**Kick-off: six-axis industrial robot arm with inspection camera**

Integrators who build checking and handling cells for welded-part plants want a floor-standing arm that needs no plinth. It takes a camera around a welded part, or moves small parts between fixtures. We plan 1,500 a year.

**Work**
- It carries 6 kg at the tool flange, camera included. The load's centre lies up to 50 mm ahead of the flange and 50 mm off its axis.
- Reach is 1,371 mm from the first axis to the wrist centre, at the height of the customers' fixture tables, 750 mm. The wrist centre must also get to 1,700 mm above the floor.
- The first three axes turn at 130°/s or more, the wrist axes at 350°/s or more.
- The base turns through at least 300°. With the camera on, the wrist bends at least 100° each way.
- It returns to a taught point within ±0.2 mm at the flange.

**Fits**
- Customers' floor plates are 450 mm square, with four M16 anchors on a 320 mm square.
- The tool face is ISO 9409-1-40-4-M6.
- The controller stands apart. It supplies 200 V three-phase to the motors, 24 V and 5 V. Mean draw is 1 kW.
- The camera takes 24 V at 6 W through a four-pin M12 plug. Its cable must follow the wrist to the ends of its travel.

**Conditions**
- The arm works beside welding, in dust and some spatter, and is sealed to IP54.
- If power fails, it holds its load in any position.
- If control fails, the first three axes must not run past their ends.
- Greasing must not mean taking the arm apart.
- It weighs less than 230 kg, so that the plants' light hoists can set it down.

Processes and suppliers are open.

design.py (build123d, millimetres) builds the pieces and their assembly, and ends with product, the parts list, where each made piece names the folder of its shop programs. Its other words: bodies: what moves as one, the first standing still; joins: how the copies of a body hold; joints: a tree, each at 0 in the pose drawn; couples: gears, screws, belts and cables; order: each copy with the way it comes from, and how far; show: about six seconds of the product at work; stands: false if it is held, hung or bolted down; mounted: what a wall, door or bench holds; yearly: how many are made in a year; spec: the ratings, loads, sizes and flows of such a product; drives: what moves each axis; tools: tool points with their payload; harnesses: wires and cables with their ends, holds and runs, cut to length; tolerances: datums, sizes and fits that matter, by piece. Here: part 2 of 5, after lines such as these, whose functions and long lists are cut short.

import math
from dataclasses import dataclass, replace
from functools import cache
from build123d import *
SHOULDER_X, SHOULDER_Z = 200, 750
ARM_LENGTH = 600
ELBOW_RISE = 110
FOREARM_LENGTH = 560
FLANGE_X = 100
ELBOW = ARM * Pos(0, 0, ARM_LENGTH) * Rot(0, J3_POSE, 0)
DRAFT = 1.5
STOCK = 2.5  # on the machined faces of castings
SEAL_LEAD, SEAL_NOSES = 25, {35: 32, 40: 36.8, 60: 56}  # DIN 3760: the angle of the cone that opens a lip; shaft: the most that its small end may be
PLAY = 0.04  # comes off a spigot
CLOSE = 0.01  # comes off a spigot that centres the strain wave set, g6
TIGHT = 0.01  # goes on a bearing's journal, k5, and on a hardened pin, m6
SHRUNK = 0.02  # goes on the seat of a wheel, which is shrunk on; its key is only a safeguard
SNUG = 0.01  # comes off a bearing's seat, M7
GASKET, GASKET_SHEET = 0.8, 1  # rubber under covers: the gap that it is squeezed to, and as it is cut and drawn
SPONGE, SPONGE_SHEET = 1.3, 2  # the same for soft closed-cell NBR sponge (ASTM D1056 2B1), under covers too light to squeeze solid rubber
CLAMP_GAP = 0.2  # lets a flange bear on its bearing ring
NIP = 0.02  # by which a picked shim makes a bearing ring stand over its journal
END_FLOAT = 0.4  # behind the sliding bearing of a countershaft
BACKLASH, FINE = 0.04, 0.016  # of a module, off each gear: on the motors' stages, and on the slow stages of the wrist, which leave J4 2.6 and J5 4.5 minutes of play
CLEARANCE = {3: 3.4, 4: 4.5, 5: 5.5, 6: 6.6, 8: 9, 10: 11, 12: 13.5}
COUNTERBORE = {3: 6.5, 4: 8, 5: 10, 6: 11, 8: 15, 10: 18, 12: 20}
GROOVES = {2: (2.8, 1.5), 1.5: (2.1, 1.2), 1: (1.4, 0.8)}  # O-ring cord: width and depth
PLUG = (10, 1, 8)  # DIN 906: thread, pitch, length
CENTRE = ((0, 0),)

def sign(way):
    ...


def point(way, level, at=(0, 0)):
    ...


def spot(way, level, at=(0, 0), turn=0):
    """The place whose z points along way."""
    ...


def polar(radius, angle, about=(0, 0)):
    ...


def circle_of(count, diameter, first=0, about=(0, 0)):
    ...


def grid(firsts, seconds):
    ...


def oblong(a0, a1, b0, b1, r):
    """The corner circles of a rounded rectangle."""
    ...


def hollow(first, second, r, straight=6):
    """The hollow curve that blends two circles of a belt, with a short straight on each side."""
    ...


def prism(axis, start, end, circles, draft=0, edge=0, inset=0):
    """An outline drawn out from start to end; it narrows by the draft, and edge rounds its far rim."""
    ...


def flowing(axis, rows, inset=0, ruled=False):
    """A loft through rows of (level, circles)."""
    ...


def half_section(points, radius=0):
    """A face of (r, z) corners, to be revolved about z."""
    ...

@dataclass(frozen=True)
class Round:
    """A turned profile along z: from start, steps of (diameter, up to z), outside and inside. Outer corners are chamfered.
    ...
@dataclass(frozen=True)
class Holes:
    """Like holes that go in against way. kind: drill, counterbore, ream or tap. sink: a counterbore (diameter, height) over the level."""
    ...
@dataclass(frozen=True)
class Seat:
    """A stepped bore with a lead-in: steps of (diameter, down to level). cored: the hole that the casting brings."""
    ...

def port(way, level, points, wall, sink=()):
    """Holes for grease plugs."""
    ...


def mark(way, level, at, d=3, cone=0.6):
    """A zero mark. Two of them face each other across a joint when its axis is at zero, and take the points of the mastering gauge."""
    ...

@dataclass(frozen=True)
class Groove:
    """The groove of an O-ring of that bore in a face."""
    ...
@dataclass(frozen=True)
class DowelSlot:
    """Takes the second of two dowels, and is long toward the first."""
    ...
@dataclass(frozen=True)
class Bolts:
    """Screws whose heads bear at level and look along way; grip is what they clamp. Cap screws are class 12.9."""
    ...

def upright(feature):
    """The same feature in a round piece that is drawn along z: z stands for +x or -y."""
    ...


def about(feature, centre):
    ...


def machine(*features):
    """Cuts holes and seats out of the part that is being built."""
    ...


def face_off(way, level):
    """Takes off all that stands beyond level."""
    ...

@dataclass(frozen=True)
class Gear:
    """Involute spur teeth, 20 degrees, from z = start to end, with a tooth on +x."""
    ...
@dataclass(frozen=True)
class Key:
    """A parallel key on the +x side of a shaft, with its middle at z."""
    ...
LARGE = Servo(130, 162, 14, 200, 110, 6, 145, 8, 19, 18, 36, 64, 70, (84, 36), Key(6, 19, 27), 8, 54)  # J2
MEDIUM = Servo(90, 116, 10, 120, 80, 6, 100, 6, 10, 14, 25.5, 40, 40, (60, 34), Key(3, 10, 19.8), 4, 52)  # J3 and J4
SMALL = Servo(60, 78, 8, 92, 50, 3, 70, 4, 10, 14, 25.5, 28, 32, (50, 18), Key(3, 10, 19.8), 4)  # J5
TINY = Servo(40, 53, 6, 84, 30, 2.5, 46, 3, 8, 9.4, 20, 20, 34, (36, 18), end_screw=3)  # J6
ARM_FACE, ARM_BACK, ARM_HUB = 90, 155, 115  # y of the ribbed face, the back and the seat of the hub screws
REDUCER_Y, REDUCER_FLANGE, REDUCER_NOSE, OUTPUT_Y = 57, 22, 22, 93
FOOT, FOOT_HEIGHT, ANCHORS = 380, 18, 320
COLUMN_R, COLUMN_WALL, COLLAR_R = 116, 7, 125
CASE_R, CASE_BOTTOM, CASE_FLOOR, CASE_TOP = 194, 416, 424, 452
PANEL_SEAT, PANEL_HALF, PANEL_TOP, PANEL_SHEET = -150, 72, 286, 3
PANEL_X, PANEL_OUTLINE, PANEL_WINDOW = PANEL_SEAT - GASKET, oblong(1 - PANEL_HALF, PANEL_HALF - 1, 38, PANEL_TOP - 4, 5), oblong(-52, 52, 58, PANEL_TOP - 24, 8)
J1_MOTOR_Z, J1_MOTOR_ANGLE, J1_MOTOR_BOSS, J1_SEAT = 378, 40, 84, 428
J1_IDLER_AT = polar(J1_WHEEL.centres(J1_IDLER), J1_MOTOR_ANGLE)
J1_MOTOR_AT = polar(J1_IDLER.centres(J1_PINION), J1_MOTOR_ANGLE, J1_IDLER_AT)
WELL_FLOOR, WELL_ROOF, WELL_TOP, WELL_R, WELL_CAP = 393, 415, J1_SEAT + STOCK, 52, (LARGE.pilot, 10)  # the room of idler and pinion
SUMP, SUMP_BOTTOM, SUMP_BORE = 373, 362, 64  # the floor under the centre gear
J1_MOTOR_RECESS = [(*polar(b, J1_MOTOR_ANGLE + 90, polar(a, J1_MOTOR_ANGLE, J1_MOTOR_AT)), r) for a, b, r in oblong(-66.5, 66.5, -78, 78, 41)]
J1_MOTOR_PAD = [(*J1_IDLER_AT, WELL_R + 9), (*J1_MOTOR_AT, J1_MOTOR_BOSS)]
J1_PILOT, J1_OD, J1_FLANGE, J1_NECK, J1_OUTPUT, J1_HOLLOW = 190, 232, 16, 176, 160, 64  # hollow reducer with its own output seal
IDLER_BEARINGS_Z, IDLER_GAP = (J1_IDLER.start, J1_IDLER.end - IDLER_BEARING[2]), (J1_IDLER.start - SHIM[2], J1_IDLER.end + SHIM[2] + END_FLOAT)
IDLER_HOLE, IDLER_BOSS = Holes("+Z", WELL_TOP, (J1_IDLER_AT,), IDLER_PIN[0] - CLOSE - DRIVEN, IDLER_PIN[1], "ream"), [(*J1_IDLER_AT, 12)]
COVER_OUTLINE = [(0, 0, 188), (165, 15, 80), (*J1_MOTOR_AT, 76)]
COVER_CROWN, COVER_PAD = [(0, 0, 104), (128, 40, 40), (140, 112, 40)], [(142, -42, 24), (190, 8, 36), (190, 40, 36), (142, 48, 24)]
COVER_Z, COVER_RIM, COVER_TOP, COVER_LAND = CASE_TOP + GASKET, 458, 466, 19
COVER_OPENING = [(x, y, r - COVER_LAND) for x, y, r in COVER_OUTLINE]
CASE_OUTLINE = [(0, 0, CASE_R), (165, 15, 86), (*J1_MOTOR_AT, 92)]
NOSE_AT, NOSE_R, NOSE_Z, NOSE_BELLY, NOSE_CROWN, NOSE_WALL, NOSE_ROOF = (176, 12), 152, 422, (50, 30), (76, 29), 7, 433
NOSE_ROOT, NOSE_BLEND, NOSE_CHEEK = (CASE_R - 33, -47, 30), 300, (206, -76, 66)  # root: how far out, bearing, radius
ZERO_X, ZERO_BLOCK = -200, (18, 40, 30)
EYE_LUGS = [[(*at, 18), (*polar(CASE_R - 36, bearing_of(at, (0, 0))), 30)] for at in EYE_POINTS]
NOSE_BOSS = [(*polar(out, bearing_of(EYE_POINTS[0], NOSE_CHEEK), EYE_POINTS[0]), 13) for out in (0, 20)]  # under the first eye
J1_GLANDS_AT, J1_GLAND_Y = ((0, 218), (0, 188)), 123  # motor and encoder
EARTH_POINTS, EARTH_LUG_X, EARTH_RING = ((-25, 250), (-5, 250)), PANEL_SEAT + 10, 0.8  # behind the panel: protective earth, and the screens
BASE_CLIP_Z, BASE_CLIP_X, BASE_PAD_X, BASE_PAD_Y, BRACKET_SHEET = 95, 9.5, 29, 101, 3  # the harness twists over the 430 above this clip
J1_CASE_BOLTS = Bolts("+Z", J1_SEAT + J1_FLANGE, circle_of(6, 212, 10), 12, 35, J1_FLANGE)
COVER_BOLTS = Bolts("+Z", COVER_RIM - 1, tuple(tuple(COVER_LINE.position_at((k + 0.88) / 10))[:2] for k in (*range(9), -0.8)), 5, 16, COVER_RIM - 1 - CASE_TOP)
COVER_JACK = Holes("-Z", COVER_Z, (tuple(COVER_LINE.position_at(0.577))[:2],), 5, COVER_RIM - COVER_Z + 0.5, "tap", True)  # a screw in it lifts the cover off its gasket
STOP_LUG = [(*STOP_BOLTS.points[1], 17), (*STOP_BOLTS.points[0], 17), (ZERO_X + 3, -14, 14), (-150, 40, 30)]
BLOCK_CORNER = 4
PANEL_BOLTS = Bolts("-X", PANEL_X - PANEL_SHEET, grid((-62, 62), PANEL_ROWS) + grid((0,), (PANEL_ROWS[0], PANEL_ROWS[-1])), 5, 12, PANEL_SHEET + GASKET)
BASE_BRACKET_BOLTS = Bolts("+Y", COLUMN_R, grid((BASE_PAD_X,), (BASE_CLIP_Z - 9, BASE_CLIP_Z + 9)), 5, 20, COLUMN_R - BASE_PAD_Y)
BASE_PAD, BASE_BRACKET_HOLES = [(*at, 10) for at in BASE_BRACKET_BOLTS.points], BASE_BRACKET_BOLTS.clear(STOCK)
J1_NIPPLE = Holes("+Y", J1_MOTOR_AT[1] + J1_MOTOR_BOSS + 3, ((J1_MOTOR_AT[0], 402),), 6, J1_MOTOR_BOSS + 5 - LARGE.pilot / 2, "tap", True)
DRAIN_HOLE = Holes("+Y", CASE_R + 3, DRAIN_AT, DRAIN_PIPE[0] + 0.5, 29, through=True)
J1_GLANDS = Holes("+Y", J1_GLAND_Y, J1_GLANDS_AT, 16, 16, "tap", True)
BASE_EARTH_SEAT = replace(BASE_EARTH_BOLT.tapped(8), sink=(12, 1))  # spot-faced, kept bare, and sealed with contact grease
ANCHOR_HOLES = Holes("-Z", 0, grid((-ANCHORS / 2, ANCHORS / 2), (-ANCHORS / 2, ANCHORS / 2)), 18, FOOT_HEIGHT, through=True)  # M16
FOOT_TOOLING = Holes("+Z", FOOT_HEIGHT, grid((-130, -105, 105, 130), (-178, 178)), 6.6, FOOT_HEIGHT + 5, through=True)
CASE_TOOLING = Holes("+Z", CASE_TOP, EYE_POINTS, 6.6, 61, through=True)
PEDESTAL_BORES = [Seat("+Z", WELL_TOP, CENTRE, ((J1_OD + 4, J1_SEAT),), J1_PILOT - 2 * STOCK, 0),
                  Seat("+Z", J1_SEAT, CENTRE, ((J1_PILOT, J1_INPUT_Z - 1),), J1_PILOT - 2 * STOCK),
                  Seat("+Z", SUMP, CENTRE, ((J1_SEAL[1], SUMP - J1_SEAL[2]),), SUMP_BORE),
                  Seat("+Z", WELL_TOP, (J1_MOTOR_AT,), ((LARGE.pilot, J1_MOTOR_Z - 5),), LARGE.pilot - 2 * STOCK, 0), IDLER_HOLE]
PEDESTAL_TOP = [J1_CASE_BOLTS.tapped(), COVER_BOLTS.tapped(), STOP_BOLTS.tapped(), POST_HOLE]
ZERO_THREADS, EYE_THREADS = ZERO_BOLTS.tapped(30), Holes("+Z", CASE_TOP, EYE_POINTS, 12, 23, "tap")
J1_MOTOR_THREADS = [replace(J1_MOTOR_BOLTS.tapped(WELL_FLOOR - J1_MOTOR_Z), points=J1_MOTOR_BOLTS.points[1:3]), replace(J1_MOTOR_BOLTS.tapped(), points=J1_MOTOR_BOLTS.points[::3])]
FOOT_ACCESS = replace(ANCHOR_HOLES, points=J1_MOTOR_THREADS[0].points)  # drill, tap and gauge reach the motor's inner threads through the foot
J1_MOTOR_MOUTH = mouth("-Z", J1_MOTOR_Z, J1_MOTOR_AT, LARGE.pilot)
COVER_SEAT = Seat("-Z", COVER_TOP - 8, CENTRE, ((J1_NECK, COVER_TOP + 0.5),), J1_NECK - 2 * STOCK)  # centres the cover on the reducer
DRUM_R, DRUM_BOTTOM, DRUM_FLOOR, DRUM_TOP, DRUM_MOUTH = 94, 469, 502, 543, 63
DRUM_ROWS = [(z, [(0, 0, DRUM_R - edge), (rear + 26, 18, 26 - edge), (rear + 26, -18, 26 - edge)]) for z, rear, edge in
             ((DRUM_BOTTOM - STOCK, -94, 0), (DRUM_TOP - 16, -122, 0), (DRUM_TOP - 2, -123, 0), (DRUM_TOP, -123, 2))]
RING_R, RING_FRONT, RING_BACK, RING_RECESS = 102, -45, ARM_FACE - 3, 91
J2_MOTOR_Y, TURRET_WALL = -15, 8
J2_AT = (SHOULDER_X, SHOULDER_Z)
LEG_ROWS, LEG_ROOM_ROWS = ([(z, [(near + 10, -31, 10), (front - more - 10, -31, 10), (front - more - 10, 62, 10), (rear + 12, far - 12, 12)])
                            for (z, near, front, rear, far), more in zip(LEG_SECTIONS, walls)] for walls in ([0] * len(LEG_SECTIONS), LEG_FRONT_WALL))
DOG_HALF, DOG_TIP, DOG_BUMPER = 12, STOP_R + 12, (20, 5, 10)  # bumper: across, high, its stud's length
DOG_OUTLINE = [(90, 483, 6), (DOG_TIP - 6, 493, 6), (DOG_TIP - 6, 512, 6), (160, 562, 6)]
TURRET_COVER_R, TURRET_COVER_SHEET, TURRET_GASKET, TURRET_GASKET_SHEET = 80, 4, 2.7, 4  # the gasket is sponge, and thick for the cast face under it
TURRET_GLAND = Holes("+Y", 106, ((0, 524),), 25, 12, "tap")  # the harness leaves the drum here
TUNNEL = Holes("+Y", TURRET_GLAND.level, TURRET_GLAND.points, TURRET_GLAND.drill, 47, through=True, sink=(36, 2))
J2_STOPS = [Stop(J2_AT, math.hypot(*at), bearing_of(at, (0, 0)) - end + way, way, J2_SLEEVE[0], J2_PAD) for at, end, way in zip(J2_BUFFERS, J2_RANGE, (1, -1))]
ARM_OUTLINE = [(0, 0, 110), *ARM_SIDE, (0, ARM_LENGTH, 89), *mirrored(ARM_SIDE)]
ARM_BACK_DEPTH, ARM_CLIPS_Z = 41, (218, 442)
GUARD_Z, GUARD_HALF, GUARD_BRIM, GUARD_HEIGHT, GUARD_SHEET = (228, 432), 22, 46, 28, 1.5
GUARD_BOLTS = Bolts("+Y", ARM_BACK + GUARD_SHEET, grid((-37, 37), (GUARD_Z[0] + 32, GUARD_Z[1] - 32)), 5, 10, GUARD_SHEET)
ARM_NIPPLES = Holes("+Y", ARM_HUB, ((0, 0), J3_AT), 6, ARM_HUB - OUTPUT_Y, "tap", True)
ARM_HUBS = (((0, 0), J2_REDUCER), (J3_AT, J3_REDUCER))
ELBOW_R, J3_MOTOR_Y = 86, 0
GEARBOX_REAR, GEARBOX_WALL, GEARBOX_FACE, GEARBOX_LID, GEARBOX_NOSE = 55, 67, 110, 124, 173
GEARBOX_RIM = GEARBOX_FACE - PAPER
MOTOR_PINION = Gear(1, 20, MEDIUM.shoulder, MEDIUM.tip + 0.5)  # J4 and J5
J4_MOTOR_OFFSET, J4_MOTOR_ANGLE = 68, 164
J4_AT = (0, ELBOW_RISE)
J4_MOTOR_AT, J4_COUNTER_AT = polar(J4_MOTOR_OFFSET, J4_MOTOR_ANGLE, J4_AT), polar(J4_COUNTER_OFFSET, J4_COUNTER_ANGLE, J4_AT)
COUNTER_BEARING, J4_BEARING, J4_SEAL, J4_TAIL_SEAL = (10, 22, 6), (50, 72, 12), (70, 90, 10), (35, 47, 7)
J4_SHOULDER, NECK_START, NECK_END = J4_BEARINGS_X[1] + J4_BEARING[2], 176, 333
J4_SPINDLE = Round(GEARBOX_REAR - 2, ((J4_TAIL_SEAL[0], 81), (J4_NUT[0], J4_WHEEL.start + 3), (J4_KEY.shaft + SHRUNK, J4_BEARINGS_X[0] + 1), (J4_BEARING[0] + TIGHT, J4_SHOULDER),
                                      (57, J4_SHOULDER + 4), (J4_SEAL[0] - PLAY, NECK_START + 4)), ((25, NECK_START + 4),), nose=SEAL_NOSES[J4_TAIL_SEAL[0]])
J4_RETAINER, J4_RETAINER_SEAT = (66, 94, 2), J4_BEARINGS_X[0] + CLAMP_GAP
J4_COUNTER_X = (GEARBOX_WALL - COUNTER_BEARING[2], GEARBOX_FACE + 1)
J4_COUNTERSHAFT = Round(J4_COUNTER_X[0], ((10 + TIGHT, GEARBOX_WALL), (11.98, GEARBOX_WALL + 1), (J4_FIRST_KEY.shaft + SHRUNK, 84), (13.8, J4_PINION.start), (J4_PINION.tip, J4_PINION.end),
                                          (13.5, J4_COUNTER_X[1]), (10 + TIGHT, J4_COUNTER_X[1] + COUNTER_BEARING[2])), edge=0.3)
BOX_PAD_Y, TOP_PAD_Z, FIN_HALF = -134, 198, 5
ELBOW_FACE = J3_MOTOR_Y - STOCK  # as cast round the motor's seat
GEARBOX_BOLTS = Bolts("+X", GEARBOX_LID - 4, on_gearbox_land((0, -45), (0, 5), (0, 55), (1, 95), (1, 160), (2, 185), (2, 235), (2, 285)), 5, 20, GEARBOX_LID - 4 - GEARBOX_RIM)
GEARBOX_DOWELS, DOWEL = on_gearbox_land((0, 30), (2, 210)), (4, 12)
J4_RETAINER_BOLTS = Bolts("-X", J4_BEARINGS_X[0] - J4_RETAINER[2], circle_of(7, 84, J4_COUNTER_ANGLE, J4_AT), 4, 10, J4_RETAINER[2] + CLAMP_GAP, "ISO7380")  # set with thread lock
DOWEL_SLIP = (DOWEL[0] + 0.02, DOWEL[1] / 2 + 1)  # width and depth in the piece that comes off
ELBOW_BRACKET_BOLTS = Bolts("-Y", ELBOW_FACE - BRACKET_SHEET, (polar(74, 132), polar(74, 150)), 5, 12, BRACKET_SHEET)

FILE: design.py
ELBOW_FRONT = [Seat("+X", GEARBOX_WALL, (J4_AT,), ((J4_TAIL_SEAL[1], GEARBOX_WALL - J4_TAIL_SEAL[2]), (38, GEARBOX_REAR - STOCK))),
               Seat("+X", GEARBOX_WALL, (J4_COUNTER_AT,), ((COUNTER_BEARING[1] - SNUG, J4_COUNTER_X[0]), (17, J4_COUNTER_X[0] - 1))),
               Seat("+X", GEARBOX_WALL, (J4_MOTOR_AT,), ((MEDIUM.pilot, GEARBOX_REAR - STOCK),), MEDIUM.pilot - 2 * STOCK),
               GEARBOX_BOLTS.tapped(), Holes("+X", GEARBOX_RIM, GEARBOX_DOWELS, DOWEL[0], DOWEL[1] / 2, "ream")]
ELBOW_DRAINS = [port("-X", 1 - ELBOW_R, ((25.5, 0),), 23), port("+Y", 83.6, ((90, ELBOW_RISE),), 14)]  # J3 and J4
J4_HOUSING_SLOT = DowelSlot("-X", GEARBOX_FACE, GEARBOX_DOWELS, *DOWEL_SLIP)
J4_HOUSING_REAR = [Seat("-X", GEARBOX_FACE, (J4_AT,), ((J4_RETAINER[1] + 2, J4_RETAINER_SEAT),), 60, 0),
                   Seat("-X", J4_RETAINER_SEAT, (J4_AT,), ((J4_BEARING[1] - SNUG, J4_SHOULDER), (J4_RETAINER[0], J4_SHOULDER + 4)), 60),
                   Seat("-X", GEARBOX_FACE, (J4_COUNTER_AT,), ((COUNTER_BEARING[1], J4_COUNTERSHAFT.end + END_FLOAT), (17, J4_COUNTERSHAFT.end + 1))),
                   Holes("-X", GEARBOX_FACE, GEARBOX_DOWELS[:1], *DOWEL_SLIP, "ream"), replace(GEARBOX_BOLTS.clear(), way="-X", level=GEARBOX_FACE), J4_RETAINER_BOLTS.tapped()]
J4_NIPPLE = Holes("+X", GEARBOX_LID, (polar(J4_MOTOR_OFFSET + 28, J4_MOTOR_ANGLE, J4_AT),), 6, GEARBOX_LID - GEARBOX_FACE, "tap", True)
# Through this port a pin backs the countershaft while its wheel and rear bearing go on; a plug then shuts it
J4_ANVIL_PORT = port("+X", GEARBOX_NOSE - 17, (J4_COUNTER_AT,), PLUG[2] + 2, (14, 17))
J4_ANVIL_WAY = Holes("+X", J4_ANVIL_PORT.level, (J4_COUNTER_AT,), J4_ANVIL_PORT.drill, J4_ANVIL_PORT.level - J4_COUNTERSHAFT.end, through=True)
J4_HOUSING_FRONT = [Seat("+X", GEARBOX_NOSE, (J4_AT,), ((J4_SEAL[1], GEARBOX_NOSE - J4_SEAL[2]),), 60),
                    Holes("+X", GEARBOX_LID, GEARBOX_BOLTS.points, COUNTERBORE[5], GEARBOX_LID - GEARBOX_BOLTS.level, "counterbore"), J4_ANVIL_PORT, J4_ANVIL_WAY]

# ---------------------------------------------------------------- Forearm and J5

FORE_HALF, FORE_END, FORE_TAPER = 58, 623, 3
GEAR_FACE, GEAR_FLOOR, SIDE_FACE, CABLE_FLOOR, CABLE_FACE = -100, -69, -112, 62, 78
FORK_HALF, FORK_ROOT, NECK_WALL, NECK_FLANGE = 50, 452, 6, 14
NECK_SECTIONS = ((NECK_START - 2 * STOCK, -52, 52, 52, 52, 48, 48), (205, -60, 55, 53, 52.5, 46, 46), (245, -84, 66, 54, 52, 36, 32), (290, -106, 76, 57, 50, 16, 14),
                 (NECK_END + 2 * STOCK, -111.5, 80.5, 58.5, 49, 6, 6))
NECK_PAD, NECK_CORE = oblong(268, NECK_END + 20, -34, 34, 12), 32
SLOPE = math.tan(math.radians(DRAFT))


def flank(y, half, r, side):
    """The corner circles of an upright side that leans in from a parting at z = 0."""
    return [(y - side * (r + abs(z) * SLOPE), side * z, r) for z in (r - half, 0, half - r)]


NECK_ROWS = [(x, flank(far, h1, r1, 1) + flank(near, h0, r0, -1)) for x, near, far, h0, h1, r0, r1 in NECK_SECTIONS]
NECK_OPENING = oblong(-88, 58, -29, 29, 12)
FORE_OUTLINE = [(NECK_END - 30, 15 - FORE_HALF, 15), (FORE_END - 35, 35 - FORE_HALF, 35), (FORE_END - 35, FORE_HALF - 35, 35), (NECK_END - 30, FORE_HALF - 15, 15)]
SIDE_OUTLINE = [(NECK_END + 5, 3 - FORE_HALF, 3), *FORE_OUTLINE[1:3], (NECK_END + 5, FORE_HALF - 3, 3)]
CABLE_COVER_OUTLINE, COVER_SHEET = [(NECK_END + 5, -45, 3), (FORE_END - 35, -23, 25), (FORE_END - 35, 23, 25), (NECK_END + 5, 45, 3)], 2
J5_MOTOR_Y, J5_MID, J5_SPAN = -58, -85, 16
# The profile shift lets each countershaft go in past the wheels with both its bearings on
J5_SHIFT = 0.4
J5_PINION, J5_FIRST = Gear(1.25, 19, -14, 0, J5_SHIFT, FINE), Gear(1, 74, 2, 13)
J5_SECOND, J5_WHEEL = Gear(1.25, 70, 2, 13, -J5_SHIFT, FINE), Gear(1.25, 70, 72, 84, -J5_SHIFT, FINE)
J5_AT = (FOREARM_LENGTH, 0)
J5_SECOND_AT = (J5_AT[0] - J5_WHEEL.centres(J5_PINION), 0)
J5_FIRST_AT = (J5_SECOND_AT[0] - J5_SECOND.centres(J5_PINION), 0)
J5_MOTOR_AT = (J5_FIRST_AT[0] - J5_FIRST.centres(MOTOR_PINION), 0)
J5_KEY, J5_BEARING, J5_FAR_BEARING, J5_SEAL, J5_SPOT_FACE = Key(4, 12, 8), (40, 62, 12), (40, 52, 7), (40, 52, 5), 80
J5_COUNTERSHAFT = Round(-J5_SPAN - 6, ((10 + TIGHT, -J5_SPAN), (13.5, J5_PINION.start), (J5_PINION.tip, 0), (J5_KEY.shaft + SHRUNK, J5_SPAN - 1), (11.98, J5_SPAN),
                                       (10 + TIGHT, J5_SPAN + 6)), edge=0.3)
J5_FIRST_BLANK, J5_SECOND_BLANK = (Round(0, ((20, gear.start), (gear.tip, gear.end), (20, J5_SPAN - 1)), ((12, J5_SPAN - 1),), 0.3) for gear in (J5_FIRST, J5_SECOND))
WRIST_HALF, TRUNNION_SEAT, TRUNNION_BORE = 48, 45, 22
J5_SPIGOT = 36  # centres the wheel in the wrist body, and passes the lip of the seal untouched
J5_WHEEL_BLANK = Round(TRUNNION_SEAT, ((J5_SPIGOT - PLAY, WRIST_HALF), (40 + TIGHT, -GEAR_FLOOR), (46, J5_WHEEL.start), (J5_WHEEL.tip, J5_WHEEL.end)), edge=0.3, nose=SEAL_NOSES[J5_SEAL[0]])
TRUNNION_LINER = (20, TRUNNION_BORE - 0.1, 28)  # it runs on through the wall of the wrist body
# The fork's seats are bored in line. One bearing bears on a shoulder and the other on its snap ring; the shim is picked to leave no end play
J5_SHIM, J5_FAR_Y, J5_SNAP_RING = (40, 44, 0.5), 52.5, (54.8, 4.85, 5.7)  # snap ring: across, from, to
J5_FAR_SEAT = Seat("+Y", J5_FAR_Y + J5_SNAP_RING[1], (J5_AT,), ((J5_FAR_BEARING[1] - SNUG, FORK_HALF - 1),), lead_in=0)
TRUNNION = Round(-CABLE_FLOOR, ((44, -CABLE_FLOOR + 2), (40 + TIGHT, -WRIST_HALF - 1), (40 - PLAY, -TRUNNION_SEAT)), ((TRUNNION_BORE, -TRUNNION_SEAT),))
GEAR_ROOM = [(378, -34, 13), (*J5_AT, 47.5), (378, 34, 13)]
COIL_R = 41  # the leads of J6 coil round J5 like a clock spring, from a tie on the trunnion to a clip on the fork
MOTOR_ROOM, CABLE_ROOM = oblong(NECK_END + 12, FORK_ROOT - 9, -41, 41, 8), [(420, 0, 32), (*J5_AT, COIL_R)]
HOUSING_MOUTH = oblong(-24, 62, -20, 20, 10)
PLATE_RECESS = [(410, -26, 11), (440, -26, 11)]  # in the side cover, for the type plate

NECK_BOLTS = Bolts("+X", J4_SPINDLE.end + 10, circle_of(8, 52, 22.5), 6, 20, 10)
# The wrist housing lies on the neck metal to metal, with flange sealant. Each screw runs in a rib of the motor room's wall, and so clamps solid metal
FOREARM_BOLTS, FOREARM_RIB = Bolts("+X", FORK_ROOT - 1.5, grid((-36, 36), (-40.5, 40.5)), 8, 130, FORK_ROOT - 1.5 - NECK_END), 8.5
FOREARM_DOWELS = ((-70, 42), (58, -36))
SIDE_BOLTS = Bolts("-Y", SIDE_FACE + 4.5, (*grid((351,), (-47, 47)), *grid((465, 531), (-52, 52)), *grid((605,), (-44, 44))), 4, 16, GEAR_FACE - SIDE_FACE - 4.5)
VENT_BOLT = Bolts("-Y", SIDE_BOLTS.level, ((467, 0),), 4, 6, 0)  # lets the air out as the gear room is filled
VENT_HOLE = replace(VENT_BOLT.tapped(GEAR_FACE - SIDE_BOLTS.level), sink=(COUNTERBORE[4], 4.5))
SIDE_DOWELS = ((351, 20), (585, -50))
SIDE_PLUGS = port("-Y", SIDE_FACE + 3, ((388, -30), (388, 30), (568, 0)), GEAR_FACE - SIDE_FACE - 3, (17, 3))
CABLE_COVER_BOLTS = Bolts("+Y", CABLE_FACE + SPONGE + COVER_SHEET, (*grid((NECK_END + 7,), (-26, 26)), *grid((462,), (-42, 42)), *grid((590,), (-40, 40))),
                          4, 10, SPONGE + COVER_SHEET, "ISO7380")
J5_MOTOR_BOLTS = Bolts("-Y", GEAR_FLOOR + 5, SMALL.bolt_points(J5_MOTOR_AT), 4, 12, J5_MOTOR_Y - GEAR_FLOOR - 5)
J5_WHEEL_BOLTS = Bolts("-Y", -TRUNNION_SEAT - 29, circle_of(6, 27), 5, 40, 29)
J5_WHEEL_HOLES = upright(J5_WHEEL_BOLTS.clear(J5_WHEEL.end + J5_WHEEL_BOLTS.level))
TRUNNION_BOLTS = Bolts("+Y", CABLE_FLOOR, circle_of(4, 31, 45), 4, 25, CABLE_FLOOR - TRUNNION_SEAT, "ISO7380")
SADDLE, SADDLE_TURN, SADDLE_BOLT = (8, 12, 4.5), 50, Bolts("+Y", CABLE_FLOOR + 1.5, ((16.5, 0),), 3, 6, 1.5, "ISO7380")
TIE_SHEET, TIE_Y, TIE_X, TIE_BAR_X = 1.5, -6, 312, NECK_END - 7  # on a bar across the mouth of the neck
TIE_BOLTS = Bolts("+X", TIE_BAR_X + TIE_SHEET, grid((-52, -39), (0,)), 4, 8, TIE_SHEET)
TIE_THREADS = TIE_BOLTS.tapped(TIE_BAR_X - NECK_END + NECK_FLANGE)
HOUSING_GEAR_SIDE = [Seat("-Y", GEAR_FLOOR, (J5_AT,), ((J5_BEARING[1] - SNUG, GEAR_FLOOR + J5_BEARING[2]), (J5_SEAL[1], -FORK_HALF))),
                     Seat("-Y", GEAR_FLOOR, (J5_FIRST_AT, J5_SECOND_AT), ((COUNTER_BEARING[1] - SNUG, GEAR_FLOOR + 6), (17, GEAR_FLOOR + 7))),
                     Seat("-Y", GEAR_FLOOR, (J5_MOTOR_AT,), ((SMALL.pilot, J5_MOTOR_Y + STOCK),)),
                     SIDE_BOLTS.tapped(), Holes("-Y", GEAR_FLOOR, J5_MOTOR_BOLTS.points, COUNTERBORE[4], J5_MOTOR_BOLTS.level - GEAR_FLOOR, "counterbore"),
                     Holes("-Y", GEAR_FACE, SIDE_DOWELS, DOWEL[0], DOWEL[1] / 2, "ream")]
HOUSING_REAR = [Holes("-X", NECK_END, FOREARM_BOLTS.points, CLEARANCE[8], 64, through=True), Holes("-X", NECK_END, FOREARM_DOWELS[:1], *DOWEL_SLIP, "ream")]
HOUSING_SLOT = DowelSlot("-X", NECK_END, FOREARM_DOWELS, *DOWEL_SLIP)
J5_MOTOR_REBATE = [(*J5_MOTOR_AT, SMALL.pilot / 2 + GROOVES[1.5][0])]  # for an O-ring round the pilot
HOUSING_DEEP_HOLES = [replace(FOREARM_BOLTS.clear(), depth=56), J5_MOTOR_BOLTS.clear()]
ROOT_FACE = [(FOREARM_BOLTS.level + 7, side * (FORK_HALF - 7.2), 7) for side in (-1, 1)]
NECK_REAR = [Seat("-X", NECK_START, CENTRE, ((J4_SEAL[0], J4_SPINDLE.end), (38, NECK_BOLTS.level + STOCK)), NECK_CORE),
             Holes("-X", J4_SPINDLE.end, NECK_BOLTS.points, CLEARANCE[6], NECK_BOLTS.grip + STOCK, through=True)]
NECK_SPOT_FACE, NECK_GROOVE = 64, Groove("-X", J4_SPINDLE.end, CENTRE, 62)
NECK_FRONT = [FOREARM_BOLTS.tapped(NECK_FLANGE), Holes("+X", NECK_END, FOREARM_DOWELS, DOWEL[0], DOWEL[1] / 2, "ream")]
NECK_SIDE = Holes("-Y", SIDE_FACE, grid((NECK_END - 11,), (-20, 20)), 5, 10, "tap")
NECK_BEAD = [(NECK_SIDE.points[0][0], SIDE_FACE + NECK_SIDE.depth, 7)]  # inside, behind the flange: it keeps those open threads blind
# The side cover carries bearings, and so lies on the housing metal to metal, with anaerobic flange sealant
SIDE_COVER_INSIDE = [Seat("+Y", GEAR_FACE, (J5_FIRST_AT, J5_SECOND_AT), ((COUNTER_BEARING[1], J5_MID + J5_COUNTERSHAFT.start - END_FLOAT), (17, J5_MID - J5_SPAN - 7))),
                     Holes("+Y", GEAR_FACE, SIDE_DOWELS[:1], *DOWEL_SLIP, "ream")]
SIDE_COVER_SLOT = DowelSlot("+Y", GEAR_FACE, SIDE_DOWELS, *DOWEL_SLIP)

# ---------------------------------------------------------------- Wrist body and J6

# The strain wave set, size 17, and the output bearing
STRAIN_WAVE_CUP_OD = 60  # circular spline outer diameter, h7
STRAIN_WAVE_CUP_W = 6.5  # circular spline width
STRAIN_WAVE_CUP_PCD = 54  # its bolt circle
STRAIN_WAVE_CUP_N = 12  # its screws, class 12.9; some makers drill 16 from size 17 up
STRAIN_WAVE_CUP_HOLE = 3.5  # its screw holes
STRAIN_WAVE_CUP_L = 32.5  # length over all
STRAIN_WAVE_CUP_PD = 43.18  # pitch diameter of the teeth
STRAIN_WAVE_CUP_BOSS = 27.2  # output boss diameter
STRAIN_WAVE_CUP_BORE = 11  # output boss bore, H7
STRAIN_WAVE_CUP_BPCD = 19  # output bolt circle
STRAIN_WAVE_CUP_BN = 6  # output screws
STRAIN_WAVE_CUP_BHOLE = 5.5  # output screw holes; M5 at 9 N m hold twice the peak torque
STRAIN_WAVE_CUP_P = 4.6  # how far the input hub stands above the circular spline
STRAIN_WAVE_CUP_HUB = 18.8  # input hub diameter
STRAIN_WAVE_CUP_SHAFT = 8  # motor shaft bore, H7
STRAIN_WAVE_CUP_KEY = 0  # keyway width; 0: no key, held by set screws and an end screw
STRAIN_WAVE_CUP_KH = 0  # keyway depth in the hub
STRAIN_WAVE_CUP_SET = 3  # set screws in the hub, two at 90 degrees
CROSSED_ROLLER_BEARING_D = 40  # bore
CROSSED_ROLLER_BEARING_OD = 65  # outer diameter
CROSSED_ROLLER_BEARING_B = 10  # width
CROSSED_ROLLER_BEARING_PITCH = 52.0  # rollers' circle
CROSSED_ROLLER_BEARING_ROLLER = 3.8  # roller diameter, about
CROSSED_ROLLER_BEARING_SEAM = 65  # diameter at which the split shows

WRIST_REAR, WRIST_FRONT, WRIST_HIGH, WRIST_LOW, WRIST_CORNER, WRIST_COLLAR, J6_RING, J6_BARREL = -58, 32, 56, 43, 22, 95, 96, 84
WRIST_CAP_TOP, WRIST_CAP_ROUND, WRIST_CAP_WALL, WRIST_CAP_SUNK = -90, 20, 4.5, 10
WRIST_ROOM, WRIST_MOUTH = oblong(-29, 35, -27, 27, 14), oblong(-38, 38, -38, 38, 14)
WRIST_ROOM_ROWS = [(x, oblong(-29, 35, -half, half, 14)) for x, half in ((WRIST_REAR + 14, 46), (WRIST_FRONT - 18, 37))]
SPLINE_SEAT, CUP_FLOOR = 52.5, 0.084 * STRAIN_WAVE_CUP_PD
J6_BEARING, J6_BEARING_X, J6_SEAL = (CROSSED_ROLLER_BEARING_D, CROSSED_ROLLER_BEARING_OD, CROSSED_ROLLER_BEARING_B), 77, (50, 62, 5)
CUP_END, J6_FACE = SPLINE_SEAT + STRAIN_WAVE_CUP_L - STRAIN_WAVE_CUP_W - STRAIN_WAVE_CUP_P, J6_BEARING_X + J6_BEARING[2]
GENERATOR_THREADS = [Holes(way, sign(way) * STRAIN_WAVE_CUP_HUB / 2, ((0, STRAIN_WAVE_CUP_W + STRAIN_WAVE_CUP_P / 2),), 3, 5.4, "tap", True) for way in ("+X", "-Y")]
GENERATOR_WASHER = (3.2, 12, 1)  # with the end screw it holds the wave generator on the shaft's shoulder, against its pull into the cup
GENERATOR_BOLT = Bolts("+X", SPLINE_SEAT + GENERATOR_WASHER[2], CENTRE, TINY.end_screw, 10, SPLINE_SEAT + GENERATOR_WASHER[2] - WRIST_FRONT - TINY.tip)
J6_PILOT = Seat("+X", WRIST_FRONT, CENTRE, ((76, WRIST_FRONT - 3),), 50, 0.3)  # centres the J6 unit
# The motor plate and the circular spline share one bore; the clamp disc centres the cup straight in the output bearing
J6_PLATE = Round(WRIST_FRONT - 2.5, ((J6_PILOT.steps[0][0] - PLAY, WRIST_FRONT), (J6_RING, 40), (STRAIN_WAVE_CUP_OD - CLOSE, 42)),
                 ((TINY.corner + 5, WRIST_FRONT), (TINY.pilot + 2 * GROOVES[1][0], WRIST_FRONT + GROOVES[1][1]), (TINY.pilot, 42)), 0.3)
J6_PLATE_GROOVE, J6_RIM = Groove("+X", J6_PLATE.outside[1][1], CENTRE, 72), J6_FACE - CLAMP_GAP
J6_HOUSING = Round(40, ((J6_RING, 58), (J6_BARREL, J6_RIM)), ((STRAIN_WAVE_CUP_OD, SPLINE_SEAT), (47, 72), (59, J6_BEARING_X),
                                                              (J6_BEARING[1] - SNUG, J6_FACE - GROOVES[1.5][1]), (J6_BEARING[1] + 2 * GROOVES[1.5][0], J6_RIM)), 0.3)
J6_RETAINER = Round(J6_FACE, ((J6_BARREL, 96),), ((58, 96 - J6_SEAL[2]), (J6_SEAL[1], 96)))
J6_SHIM = (40, 46, 0.5)
J6_DISC = Round(CUP_END - 3, ((STRAIN_WAVE_CUP_BORE - CLOSE, CUP_END), (STRAIN_WAVE_CUP_BOSS, CUP_END + 0.8), (46, J6_BEARING_X), (J6_BEARING[0] - CLOSE, J6_BEARING_X + 2)), edge=0.3)
FLANGE_RECESS = (25, 6)
TOOL_FLANGE = Round(J6_DISC.end + NIP, ((J6_BEARING[0] + TIGHT, J6_FACE + J6_SHIM[2]), (J6_SHIM[1], J6_FACE + 1.5), (50, FLANGE_X)),
                    ((0, FLANGE_X - FLANGE_RECESS[1]), (FLANGE_RECESS[0], FLANGE_X)))  # ISO 9409-1-40-4-M6
FLANGE_PIN = Holes("+X", FLANGE_X, ((0, 20),), 6, 6, "ream")

J6_MOTOR_BOLTS = Bolts("+X", WRIST_FRONT + 5, TINY.bolt_points(), 3, 10, 5)
J6_HOUSING_BOLTS = Bolts("+X", 58, circle_of(6, 85), 4, 35, 58 - WRIST_FRONT)
SPLINE_BOLTS = Bolts("-X", SPLINE_SEAT - STRAIN_WAVE_CUP_W, circle_of(STRAIN_WAVE_CUP_N, STRAIN_WAVE_CUP_PCD), 3, 12, STRAIN_WAVE_CUP_W)
CUP_BOLTS = Bolts("-X", CUP_END - CUP_FLOOR, circle_of(STRAIN_WAVE_CUP_BN, STRAIN_WAVE_CUP_BPCD), 5, 16, TOOL_FLANGE.start - CUP_END + CUP_FLOOR)
RETAINER_BOLTS = Bolts("+X", J6_FACE + 5, circle_of(6, 75, 30), 3, 12, 5 + CLAMP_GAP)
WRIST_CAP_BOLTS = Bolts("-X", WRIST_CAP_TOP + WRIST_CAP_SUNK, grid((-17, 17), (-46, 46)), 4, 30, WRIST_REAR - WRIST_CAP_TOP - WRIST_CAP_SUNK)
WRIST_ROWS = [(x, [(-b, a, r) for side in (-1, 1) for a, b, r in flank(side * half, WRIST_HALF - 2, WRIST_CORNER, side)])
              for x, half in ((WRIST_REAR - 2 * STOCK, WRIST_HIGH + 1), (WRIST_FRONT - 10, WRIST_LOW))]  # as cast, with its parting at y = 0
WRIST_CAP_OUTLINE = oblong(2 - WRIST_HALF, WRIST_HALF - 2, -WRIST_HIGH, WRIST_HIGH, WRIST_CORNER)
J6_PLATE_HOLES = [J6_PLATE_GROOVE, J6_MOTOR_BOLTS.clear(J6_PLATE.end - J6_MOTOR_BOLTS.level), replace(J6_HOUSING_BOLTS.clear(), level=J6_HOUSING.start, depth=J6_HOUSING.start - WRIST_FRONT)]
J6_HOUSING_HOLES = [replace(J6_HOUSING_BOLTS.clear(J6_FACE - J6_HOUSING_BOLTS.level), depth=2), RETAINER_BOLTS.tapped(), SPLINE_BOLTS.tapped(),
                    Holes("-X", J6_HOUSING.start, J6_HOUSING_BOLTS.points, CLEARANCE[4], J6_HOUSING_BOLTS.level - J6_HOUSING.start, through=True)]
# In the frame of the turned piece: grease goes in between two spline screws, through the teeth, and out beside the cup
J6_NIPPLE = Holes("+Y", J6_RING / 2 - 1, ((7, 45),), 6, 7, "tap", sink=(9, 2))
J6_OUTLET = port("-Y", 1 - J6_BARREL / 2, ((0, 66),), PLUG[2] + 2, (12, 2))
J6_GREASE_WAYS = [Holes("+Y", J6_NIPPLE.level, J6_NIPPLE.points, 3, 19, through=True), Holes("-Y", J6_OUTLET.level, J6_OUTLET.points, 6, 18.5, through=True)]
RETAINER_HOLES = [RETAINER_BOLTS.clear(4), Holes("+X", J6_RETAINER.end, J6_HOUSING_BOLTS.points, COUNTERBORE[4], J6_RETAINER.end - J6_FACE, "counterbore", True)]
J6_DISC_HOLES = replace(CUP_BOLTS.clear(), level=CUP_END, depth=J6_DISC.end - CUP_END)
WRIST_GEAR_SIDE = [Seat("-Y", -WRIST_HALF, CENTRE, ((J5_SPIGOT, -TRUNNION_SEAT),)), J5_WHEEL_BOLTS.tapped()]
WRIST_CABLE_SIDE = [Seat("+Y", WRIST_HALF, CENTRE, ((40, TRUNNION_SEAT), (TRUNNION_BORE, 34))), TRUNNION_BOLTS.tapped(11)]

# ---------------------------------------------------------------- Camera and junction box

MOUNT_HEIGHT, MOUNT_Z, MOUNT_HALF = 30, (-48, 74), 30
CAMERA_X, CAMERA_HEIGHT, CAMERA_Z, LENS = FLANGE_X + MOUNT_HEIGHT, 32, (-43, 59), (30, 48)
C_MOUNT, C_MOUNT_PITCH = Holes("+X", CAMERA_X + CAMERA_HEIGHT, CENTRE, 25.4, 5, "counterbore"), 25.4 / 32  # C-mount, 1"-32 UN
MOUNT_BOLTS = Bolts("+X", FLANGE_X + 13, circle_of(4, 40, 45), 6, 20, 13)
CAMERA_BOLTS = Bolts("-X", FLANGE_X + 7, grid((-22, 22), (52,)), 4, 30, MOUNT_HEIGHT - 7)
FLANGE_HOLES = [CUP_BOLTS.tapped(), replace(MOUNT_BOLTS.tapped(), depth=8.5), FLANGE_PIN]
MOUNT_OUTLINE, MOUNT_SPIGOT = oblong(-MOUNT_HALF, MOUNT_HALF, *MOUNT_Z, BLOCK_CORNER), (FLANGE_RECESS[0] - PLAY, 4)
MOUNT_HOLES = [MOUNT_BOLTS.clear(MOUNT_HEIGHT - MOUNT_BOLTS.grip), CAMERA_BOLTS.clear(MOUNT_HEIGHT - CAMERA_BOLTS.grip)]
MOUNT_SLOT = DowelSlot("-X", FLANGE_X, CENTRE + FLANGE_PIN.points, FLANGE_PIN.d + 0.02, 7)
BOX_AT, BOX_SIZE, BOX_DEPTH, LID_DEPTH, BOX_WALL, BOX_CORNER = (128, 128), (152, 108), 40, 12, 2.5, 11
BOX = ELBOW * spot("-Y", BOX_PAD_Y, BOX_AT)
LID = BOX * Pos(0, 0, GASKET)
BOX_OUTLINE = oblong(-BOX_SIZE[0] / 2, BOX_SIZE[0] / 2, -BOX_SIZE[1] / 2, BOX_SIZE[1] / 2, BOX_CORNER)
BOX_PLATE_OUTLINE = oblong(-68, -10, -37, 30, 4)  # spreads the screws' load over the plastic floor
BOX_BOLTS = Bolts("+Z", BOX_WALL + COVER_SHEET, grid((-54, -28), (-30, 16)), 5, 12, BOX_WALL + COVER_SHEET, "ISO7380")
BOX_PAD_HOLES = replace(about(BOX_BOLTS.tapped(), BOX_AT), way="-Y", level=BOX_PAD_Y)
LID_BOLTS = Bolts("+Z", BOX_DEPTH + BOX_WALL, grid((-65, 65), (-43, 43)), 2.9, 9.5, BOX_WALL, "TAPPING")
BOARD, BOARD_AT, BOARD_Z, BOARD_HOLES = (64, 50, 1.6), (24, -6), 11, grid((-27, 27), (-20, 20))
BOARD_PLUGS_X = (-20, 20)
BOARD_BOLTS = about(Bolts("+Z", BOARD_Z + BOARD[2], BOARD_HOLES, 2.9, 9.5, BOARD[2], "TAPPING"), BOARD_AT)
BOX_GLAND_Z, BOX_GLAND_HOLE, BOX_DRAFT = 22, 16.5, 1
BOX_LEAN = (BOX_DEPTH - BOX_GLAND_Z) * math.tan(math.radians(BOX_DRAFT))
BOX_GLANDS = [Pos(-BOX_SIZE[0] / 2 + BOX_LEAN, 0, BOX_GLAND_Z) * Rot(0, -90 - BOX_DRAFT, 0), Pos(-42, BOX_SIZE[1] / 2 - BOX_LEAN, BOX_GLAND_Z) * Rot(-90 - BOX_DRAFT, 0, 0)]

# ---------------------------------------------------------------- Zero marks

# J1 is mastered at -150, where its stop dog stands over the zero block; the other axes at 0.
BLOCK_MARK = mark("-X", -ZERO_BLOCK[0] / 2, (0, ZERO_BLOCK[2] - 4))
TURRET_MARKS = [mark("+X", DOG_TIP, (0, 500)), mark("+X", SHOULDER_X + RING_R, (RING_BACK - 5, SHOULDER_Z))]
ARM_MARKS = [mark("+X", ARM_OUTLINE[0][2], (ARM_FACE + 8, 0)), mark("-X", -ARM_OUTLINE[3][2], (ARM_FACE + 8, ARM_LENGTH))]
ELBOW_MARK = mark("-X", -ELBOW_R, (RING_BACK - 5, 0))
J4_HOUSING_MARK, NECK_MARK = mark("+Z", ELBOW_RISE + 63, (GEARBOX_NOSE - 4, 0)), mark("+Z", 52, (NECK_START + 5, 0))
FORK_MARK, WRIST_MARK = mark("+Z", 50, (FOREARM_LENGTH - 20, FORK_HALF + 5)), mark("+Z", 49.5, (-20, 20))
RETAINER_MARK, FLANGE_MARK = mark("+X", J6_RETAINER.end, polar(35, 15), 2, Holes.cone), mark("+X", FLANGE_X, polar(22, 15), 2, Holes.cone)

# ---------------------------------------------------------------- Cable clips


@dataclass(frozen=True)
class Clip:
    """A rubber-lined P-clip on a face; the bundle passes over at, and the screw lies toward turn."""
    d: float
    way: str
    level: float
    at: tuple
    turn: float = 0

    @property
    def bolt(self):
        return Bolts(self.way, self.level + 2 * sign(self.way), (polar(self.d / 2 + 8, self.turn, self.at),), 5, 10, 2)

    @property
    def place(self):
        return Plane(point(self.way, self.level, self.at), point(self.way, 0, polar(1, self.turn)), point(self.way, sign(self.way))).location


CLIP_BAND, CONDUIT_FITTING, SLEEVE_FITTING = 2.5, (16, 14, 23, 24), (25, 7.5, 37.8, 17)  # glands: thread, bore, dome, height
CABLE_D, ENCODER_D, MOTOR_CABLE_D, PAIR_D, BUNDLE_D, CONDUIT_D = 4.3, 3.6, 7.5, 2.4, 12.5, 19
MOTOR_FITTING, ENCODER_FITTING = ((J1_GLANDS.d, d + 0.1, 19, 22) for d in (MOTOR_CABLE_D, ENCODER_D))
TURRET_FITTING = (TURRET_GLAND.d, CONDUIT_D, 28, 22)  # the bundle is blocked with sealant where the gland's seal grips it

BASE_CLIP = Clip(14, "-X", BASE_CLIP_X, (0, BASE_CLIP_Z))
ARM_CLIPS = [Clip(CONDUIT_D, "+Y", ARM_BACK, (0, z)) for z in ARM_CLIPS_Z]
ELBOW_CLIP = Clip(CONDUIT_D, "-X", -FIN_HALF, (34, 158), -50)
TOOL_CLIP = Clip(14, "-Y", ELBOW_FACE - BRACKET_SHEET, (-112, 68), 48)
WRIST_CLIP = Clip(5, "+Y", CABLE_FLOOR, (458, 0), 90)
ELBOW_BRACKET_OUTLINE = [(*ELBOW_BRACKET_BOLTS.points[1], 8), (*ELBOW_BRACKET_BOLTS.points[0], 8), (*TOOL_CLIP.bolt.points[0], 9), (*TOOL_CLIP.at, 10)]
ARM_REAR = [*(Seat("+Y", ARM_HUB + STOCK, (at,), ((reducer.output - 8, ARM_HUB),), lead_in=0) for at, reducer in ARM_HUBS),
            *(about(replace(reducer.output_bolts.clear(), level=ARM_HUB, depth=ARM_HUB - OUTPUT_Y), at) for at, reducer in ARM_HUBS),
            ARM_NIPPLES, GUARD_BOLTS.tapped(), *(clip.bolt.tapped() for clip in ARM_CLIPS)]
HOUSING_CABLE_SIDE = [Seat("+Y", CABLE_FLOOR, (J5_AT,), ((J5_SNAP_RING[0] + 1.2, J5_FAR_SEAT.level),)), CABLE_COVER_BOLTS.tapped(), WRIST_CLIP.bolt.tapped(CABLE_FLOOR - FORK_HALF)]

# Folded strips: middle line, thickness, span along z, holes
BASE_BRACKET = ([(BASE_PAD_X + 10, BASE_PAD_Y - BRACKET_SHEET / 2), (BASE_CLIP_X + BRACKET_SHEET / 2, BASE_PAD_Y - BRACKET_SHEET / 2), (BASE_CLIP_X + BRACKET_SHEET / 2, -12)],
                BRACKET_SHEET, (BASE_CLIP_Z - 18, BASE_CLIP_Z + 18), BASE_BRACKET_BOLTS.tapped(BRACKET_SHEET), BASE_CLIP.bolt.tapped(BRACKET_SHEET))
GUARD_SIDE = [(GUARD_BRIM, ARM_BACK + GUARD_SHEET / 2), (GUARD_HALF, ARM_BACK + GUARD_SHEET / 2), (GUARD_HALF, ARM_BACK + GUARD_HEIGHT)]
ARM_GUARD = (GUARD_SIDE + [(-x, y) for x, y in reversed(GUARD_SIDE)], GUARD_SHEET, GUARD_Z, GUARD_BOLTS.clear())
TIE_BRACKET = ([(TIE_BAR_X + TIE_SHEET / 2, -59), (TIE_BAR_X + TIE_SHEET / 2, TIE_Y), (TIE_X - 10, TIE_Y)], TIE_SHEET, (-7, 7), TIE_BOLTS.clear())


# ================================================================ Castings
# Each has a skin (the outside as cast, with its stock) and a room (what the cores leave hollow).

def nose_body(wall=0):
    """The nose of the gear case; with wall, the room in it."""
    rows = []
    for angle in (-82, -65, -47, -25, 0, 22, 39, 53, 65, 76, 86):
        below, (wide, high) = angle < 0, NOSE_CROWN if angle > 0 else NOSE_BELLY
        inset, rise = polar(wall, angle)[0], polar(high - wall, angle)[1]
        back = wide - polar(wide, angle)[0]
        root = (*polar(NOSE_ROOT[0] - 0.7 * back * below, NOSE_ROOT[1] + 0.2 * back * below), NOSE_ROOT[2] - inset)
        cheek, nose, motor = ((x, y, r - inset - share * back) for (x, y, r), share in
                              ((NOSE_CHEEK, 0.5 if below else 0.4), ((*NOSE_AT, NOSE_R), 1), ((*J1_MOTOR_AT, J1_MOTOR_BOSS + 5), 0.4 * below)))
        rows.append((NOSE_Z + rise, [root, hollow(root, cheek, NOSE_BLEND), cheek, nose, motor]))
    return flowing("Z", rows)


@cache
def pedestal_skin():
    top, half = CASE_TOP + STOCK, FOOT / 2
    with BuildPart() as foot:
        for side in (-1, 1):
            add(prism("Y", 0, side * half, oblong(-half, half, -5, FOOT_HEIGHT, 4.5), 1))
        add(prism("Z", -10, 30, oblong(-half - 1, half + 1, -half - 1, half + 1, 36)), mode=Mode.INTERSECT)
    with BuildPart() as skin:
        revolve(half_section([(0, 5), (COLUMN_R + 10, 5), (COLUMN_R + 10, 19), (COLUMN_R, 32), (COLUMN_R, 374), (COLLAR_R, 388), (COLLAR_R, 430), (0, 430)], 6), Axis.Z)
        add(foot.part)
        # gear case, with its nose, motor pad and lugs
        add(prism("Z", top, CASE_BOTTOM, CASE_OUTLINE, DRAFT, 8))
        add(nose_body())
        add(prism("Z", CASE_FLOOR, J1_MOTOR_Z - STOCK, J1_MOTOR_PAD, DRAFT, 2))
        add(prism("Y", J1_NIPPLE.level - 8, J1_NIPPLE.level, [(*J1_NIPPLE.points[0], 8)], 10))
        for lug in EYE_LUGS:
            add(prism("Z", top, CASE_BOTTOM + 2, lug, DRAFT, 4))
        add(prism("Z", top, CASE_FLOOR - 2, STOP_LUG, DRAFT, 4))
        # bosses of the reducer's screws
        for x, y in J1_CASE_BOLTS.points:
            add(prism("Z", CASE_FLOOR, 346, oblong(95, COLLAR_R + 3, -22, 22, 9), 0, 6).rotate(Axis.Z, math.degrees(math.atan2(y, x))))
        # connector box, gland boss and the pad of the harness bracket
        for side in (-1, 1):
            add(prism("Y", 0, side * PANEL_HALF, oblong(PANEL_SEAT - 4, -60, 6, PANEL_TOP + 1, 5), 1, 2))
        add(prism("Y", 100, J1_GLAND_Y, [(*at, 17) for at in J1_GLANDS_AT], 5))
        add(prism("Y", BASE_PAD_Y, COLUMN_R + STOCK, BASE_PAD, 2))
        # ribs of the foot
        taper = prism("X", 95, 195, oblong(-7.5, 7.5, 0, 150, 3), DRAFT)
        for side in (-1, 1):
            rib = prism("Y", 0, side * 8, [(104, 12, 4), (180, 12, 5), (168, 72, 12), (104, 138, 4)], 10) & taper
            add([rib.rotate(Axis.Z, angle) for angle in (-90, 0, 90)])
    return skin.part


@cache
def pedestal_room():
    """The column, and the connector box."""
    r = COLUMN_R - COLUMN_WALL
    with BuildPart() as room:
        revolve(half_section([(0, -20), (r, -20), (r, SUMP_BOTTOM + 20), (58, SUMP_BOTTOM), (0, SUMP_BOTTOM)], 4), Axis.Z)
        add(prism("X", PANEL_SEAT - 20, -60, PANEL_WINDOW))
        add(prism("X", -60, PANEL_SEAT + 15, oblong(-PANEL_HALF + 7, PANEL_HALF - 7, 24, PANEL_TOP - 8, 8), 0, 4))
        add(prism("X", EARTH_LUG_X, BASE_EARTH_SEAT.level + BASE_EARTH_SEAT.depth, oblong(EARTH_POINTS[0][0] - 9, EARTH_POINTS[1][0] + 9, EARTH_POINTS[0][1] - 9, PANEL_TOP, 8)), mode=Mode.SUBTRACT)
        add(prism("Y", BASE_PAD_Y, COLUMN_R, BASE_PAD), mode=Mode.SUBTRACT)
    return room.part


@cache
def gear_case_room():
    """The dry room under the cover and in the nose, and the greased one of the gears."""
    pilot, seat = J1_PILOT / 2 - STOCK, J1_OD / 2 + 1
    near_screws = [(*at, 9) for at in J1_MOTOR_THREADS[0].points]
    with BuildPart() as well:
        add(prism("Z", WELL_ROOF, WELL_FLOOR, [(*J1_IDLER_AT, WELL_R), near_screws[1], (*J1_MOTOR_AT, WELL_R - 2), near_screws[0]], 0, 2))
        add([prism("Z", level, level + way * 2 * STOCK, IDLER_BOSS) for level, way in ((WELL_FLOOR, 1), (WELL_ROOF, -1))], mode=Mode.SUBTRACT)
    with BuildPart() as nose:
        add(nose_body(NOSE_WALL))
        face_off("+Y", J1_MOTOR_AT[1])
        add(prism("Z", NOSE_ROOF, CASE_TOP, COVER_OUTLINE), mode=Mode.SUBTRACT)
        add([prism("Z", WELL_FLOOR, CASE_TOP, wall) for wall in ([(0, 0, COLLAR_R)], J1_MOTOR_PAD, NOSE_BOSS)], mode=Mode.SUBTRACT)
    with BuildPart() as room:
        add([prism("Z", CASE_TOP + 15, CASE_FLOOR, COVER_OPENING, 0, 3), nose.part])
        add([prism("Z", CASE_FLOOR, WELL_TOP, pad) for pad in ([(0, 0, seat)], [(*J1_IDLER_AT, 30), (*J1_MOTOR_AT, 62)])], mode=Mode.SUBTRACT)
        revolve(half_section([(0, SUMP_BOTTOM), (SUMP_BORE / 2, SUMP_BOTTOM), (SUMP_BORE / 2, SUMP), (58, SUMP), (pilot, SUMP + 12), (pilot, CASE_TOP), (0, CASE_TOP)]), Axis.Z)
        add(prism("Z", J1_MOTOR_Z - 13, CASE_TOP, [(*J1_MOTOR_AT, LARGE.pilot / 2 - STOCK)]))
        add(well.part)
    return room.part


def make_pedestal():
    with BuildPart() as pedestal:
        add(pedestal_skin())
        add([pedestal_room(), gear_case_room()], mode=Mode.SUBTRACT)
        face_off("-Z", 0)
        face_off("+Z", CASE_TOP)
        add(prism("X", PANEL_SEAT, PANEL_SEAT - 10, oblong(-90, 90, 36, PANEL_TOP + 10, 1)), mode=Mode.SUBTRACT)
        add(prism("Z", J1_MOTOR_Z, J1_MOTOR_Z - 6, J1_MOTOR_RECESS), mode=Mode.SUBTRACT)
        add(prism("Z", *IDLER_GAP, IDLER_BOSS, inset=-1), mode=Mode.SUBTRACT)
        machine(*PEDESTAL_BORES, *PEDESTAL_TOP, EYE_THREADS, ZERO_THREADS, CASE_TOOLING, *J1_MOTOR_THREADS, J1_MOTOR_MOUTH, ANCHOR_HOLES, FOOT_ACCESS, FOOT_TOOLING)
        machine(PANEL_BOLTS.tapped(), J1_GLANDS, J1_NIPPLE, BASE_EARTH_SEAT, DRAIN_HOLE, BASE_BRACKET_HOLES)
    return pedestal.part


@cache
def gear_cover_skin():
    with BuildPart() as skin:
        add(prism("Z", COVER_Z - STOCK, COVER_RIM, COVER_OUTLINE, 3, 1.5))
        add(flowing("Z", [(COVER_RIM, COVER_OPENING), (COVER_TOP, COVER_CROWN)], -3, True))
        add(prism("Z", COVER_RIM, COVER_TOP, COVER_PAD, 35, 3))
    return skin.part


@cache
def gear_cover_room():
    with BuildPart() as room:
        add(flowing("Z", [(COVER_Z - 10, COVER_OPENING), (COVER_RIM - 5, COVER_OPENING), (COVER_TOP - 5, COVER_CROWN)], 1, True))
        add(prism("Z", COVER_RIM - 6, COVER_TOP - 5, COVER_PAD, 25, inset=5))
        add(prism("Z", COVER_TOP - 1, COVER_SEAT.level, [(0, 0, J1_NECK / 2 + 7)], 10), mode=Mode.SUBTRACT)
        add(prism("Z", COVER_Z, COVER_TOP + 5, [(0, 0, J1_NECK / 2 - STOCK)]))
    return room.part


def make_gear_cover():
    with BuildPart() as cover:
        add(gear_cover_skin())
        add(gear_cover_room(), mode=Mode.SUBTRACT)
        face_off("-Z", COVER_Z)
        machine(COVER_SEAT, COVER_BOLTS.clear(3), COVER_JACK)
    return cover.part


def turret_relief(wall=0):
    """The room that the leg leaves over the turret's cover."""
    r = TURRET_COVER_R + 3 + wall
    return Solid.make_cone(r, r + 10, 260, Plane.XY.offset(DRUM_TOP - wall))


@cache
def turret_skin():
    with BuildPart() as skin:
        add(flowing("Z", LEG_ROWS))
        add(flowing("Z", DRUM_ROWS, ruled=True))
        # stop dog and the boss of the gland
        add(prism("Y", -DOG_HALF, DOG_HALF, DOG_OUTLINE))
        add(prism("Y", 84, TURRET_GLAND.level + TUNNEL.sink[1], [(*TURRET_GLAND.points[0], 21)], DRAFT))
        add(turret_relief(), mode=Mode.SUBTRACT)
        # shoulder ring, ledge, and the abutments of the J2 stops with the pockets of their pads
        add(prism("Y", 0, RING_FRONT, [(*J2_AT, RING_R + 1)], 1, 3))
        add(prism("Y", 0, RING_BACK + STOCK, [(*J2_AT, RING_R + 1)], 1))
        add(prism("Z", 640, 654, [(58, 69, 9), (88, 14, 9), (96, 50, 9)], 0, 3))
        add(prism("Y", J2_STOPS[0].floor, J2_STOPS[0].floor - TURRET_WALL - 1, J2_STOPS[0].area(6, 20, 6, 7, 8), 0, 4))
        for stop, root in zip(J2_STOPS, (J2_STOPS[0].floor - TURRET_WALL, 0)):  # the front one stands out from the leg, and so runs down to the parting
            add(prism("Y", root, RING_BACK, stop.area(0, 16, 2, 2), DRAFT))
            add(prism("Y", stop.floor, ARM_FACE + 20, stop.area(50, 0, 4, 4, 2)), mode=Mode.SUBTRACT)
    return skin.part
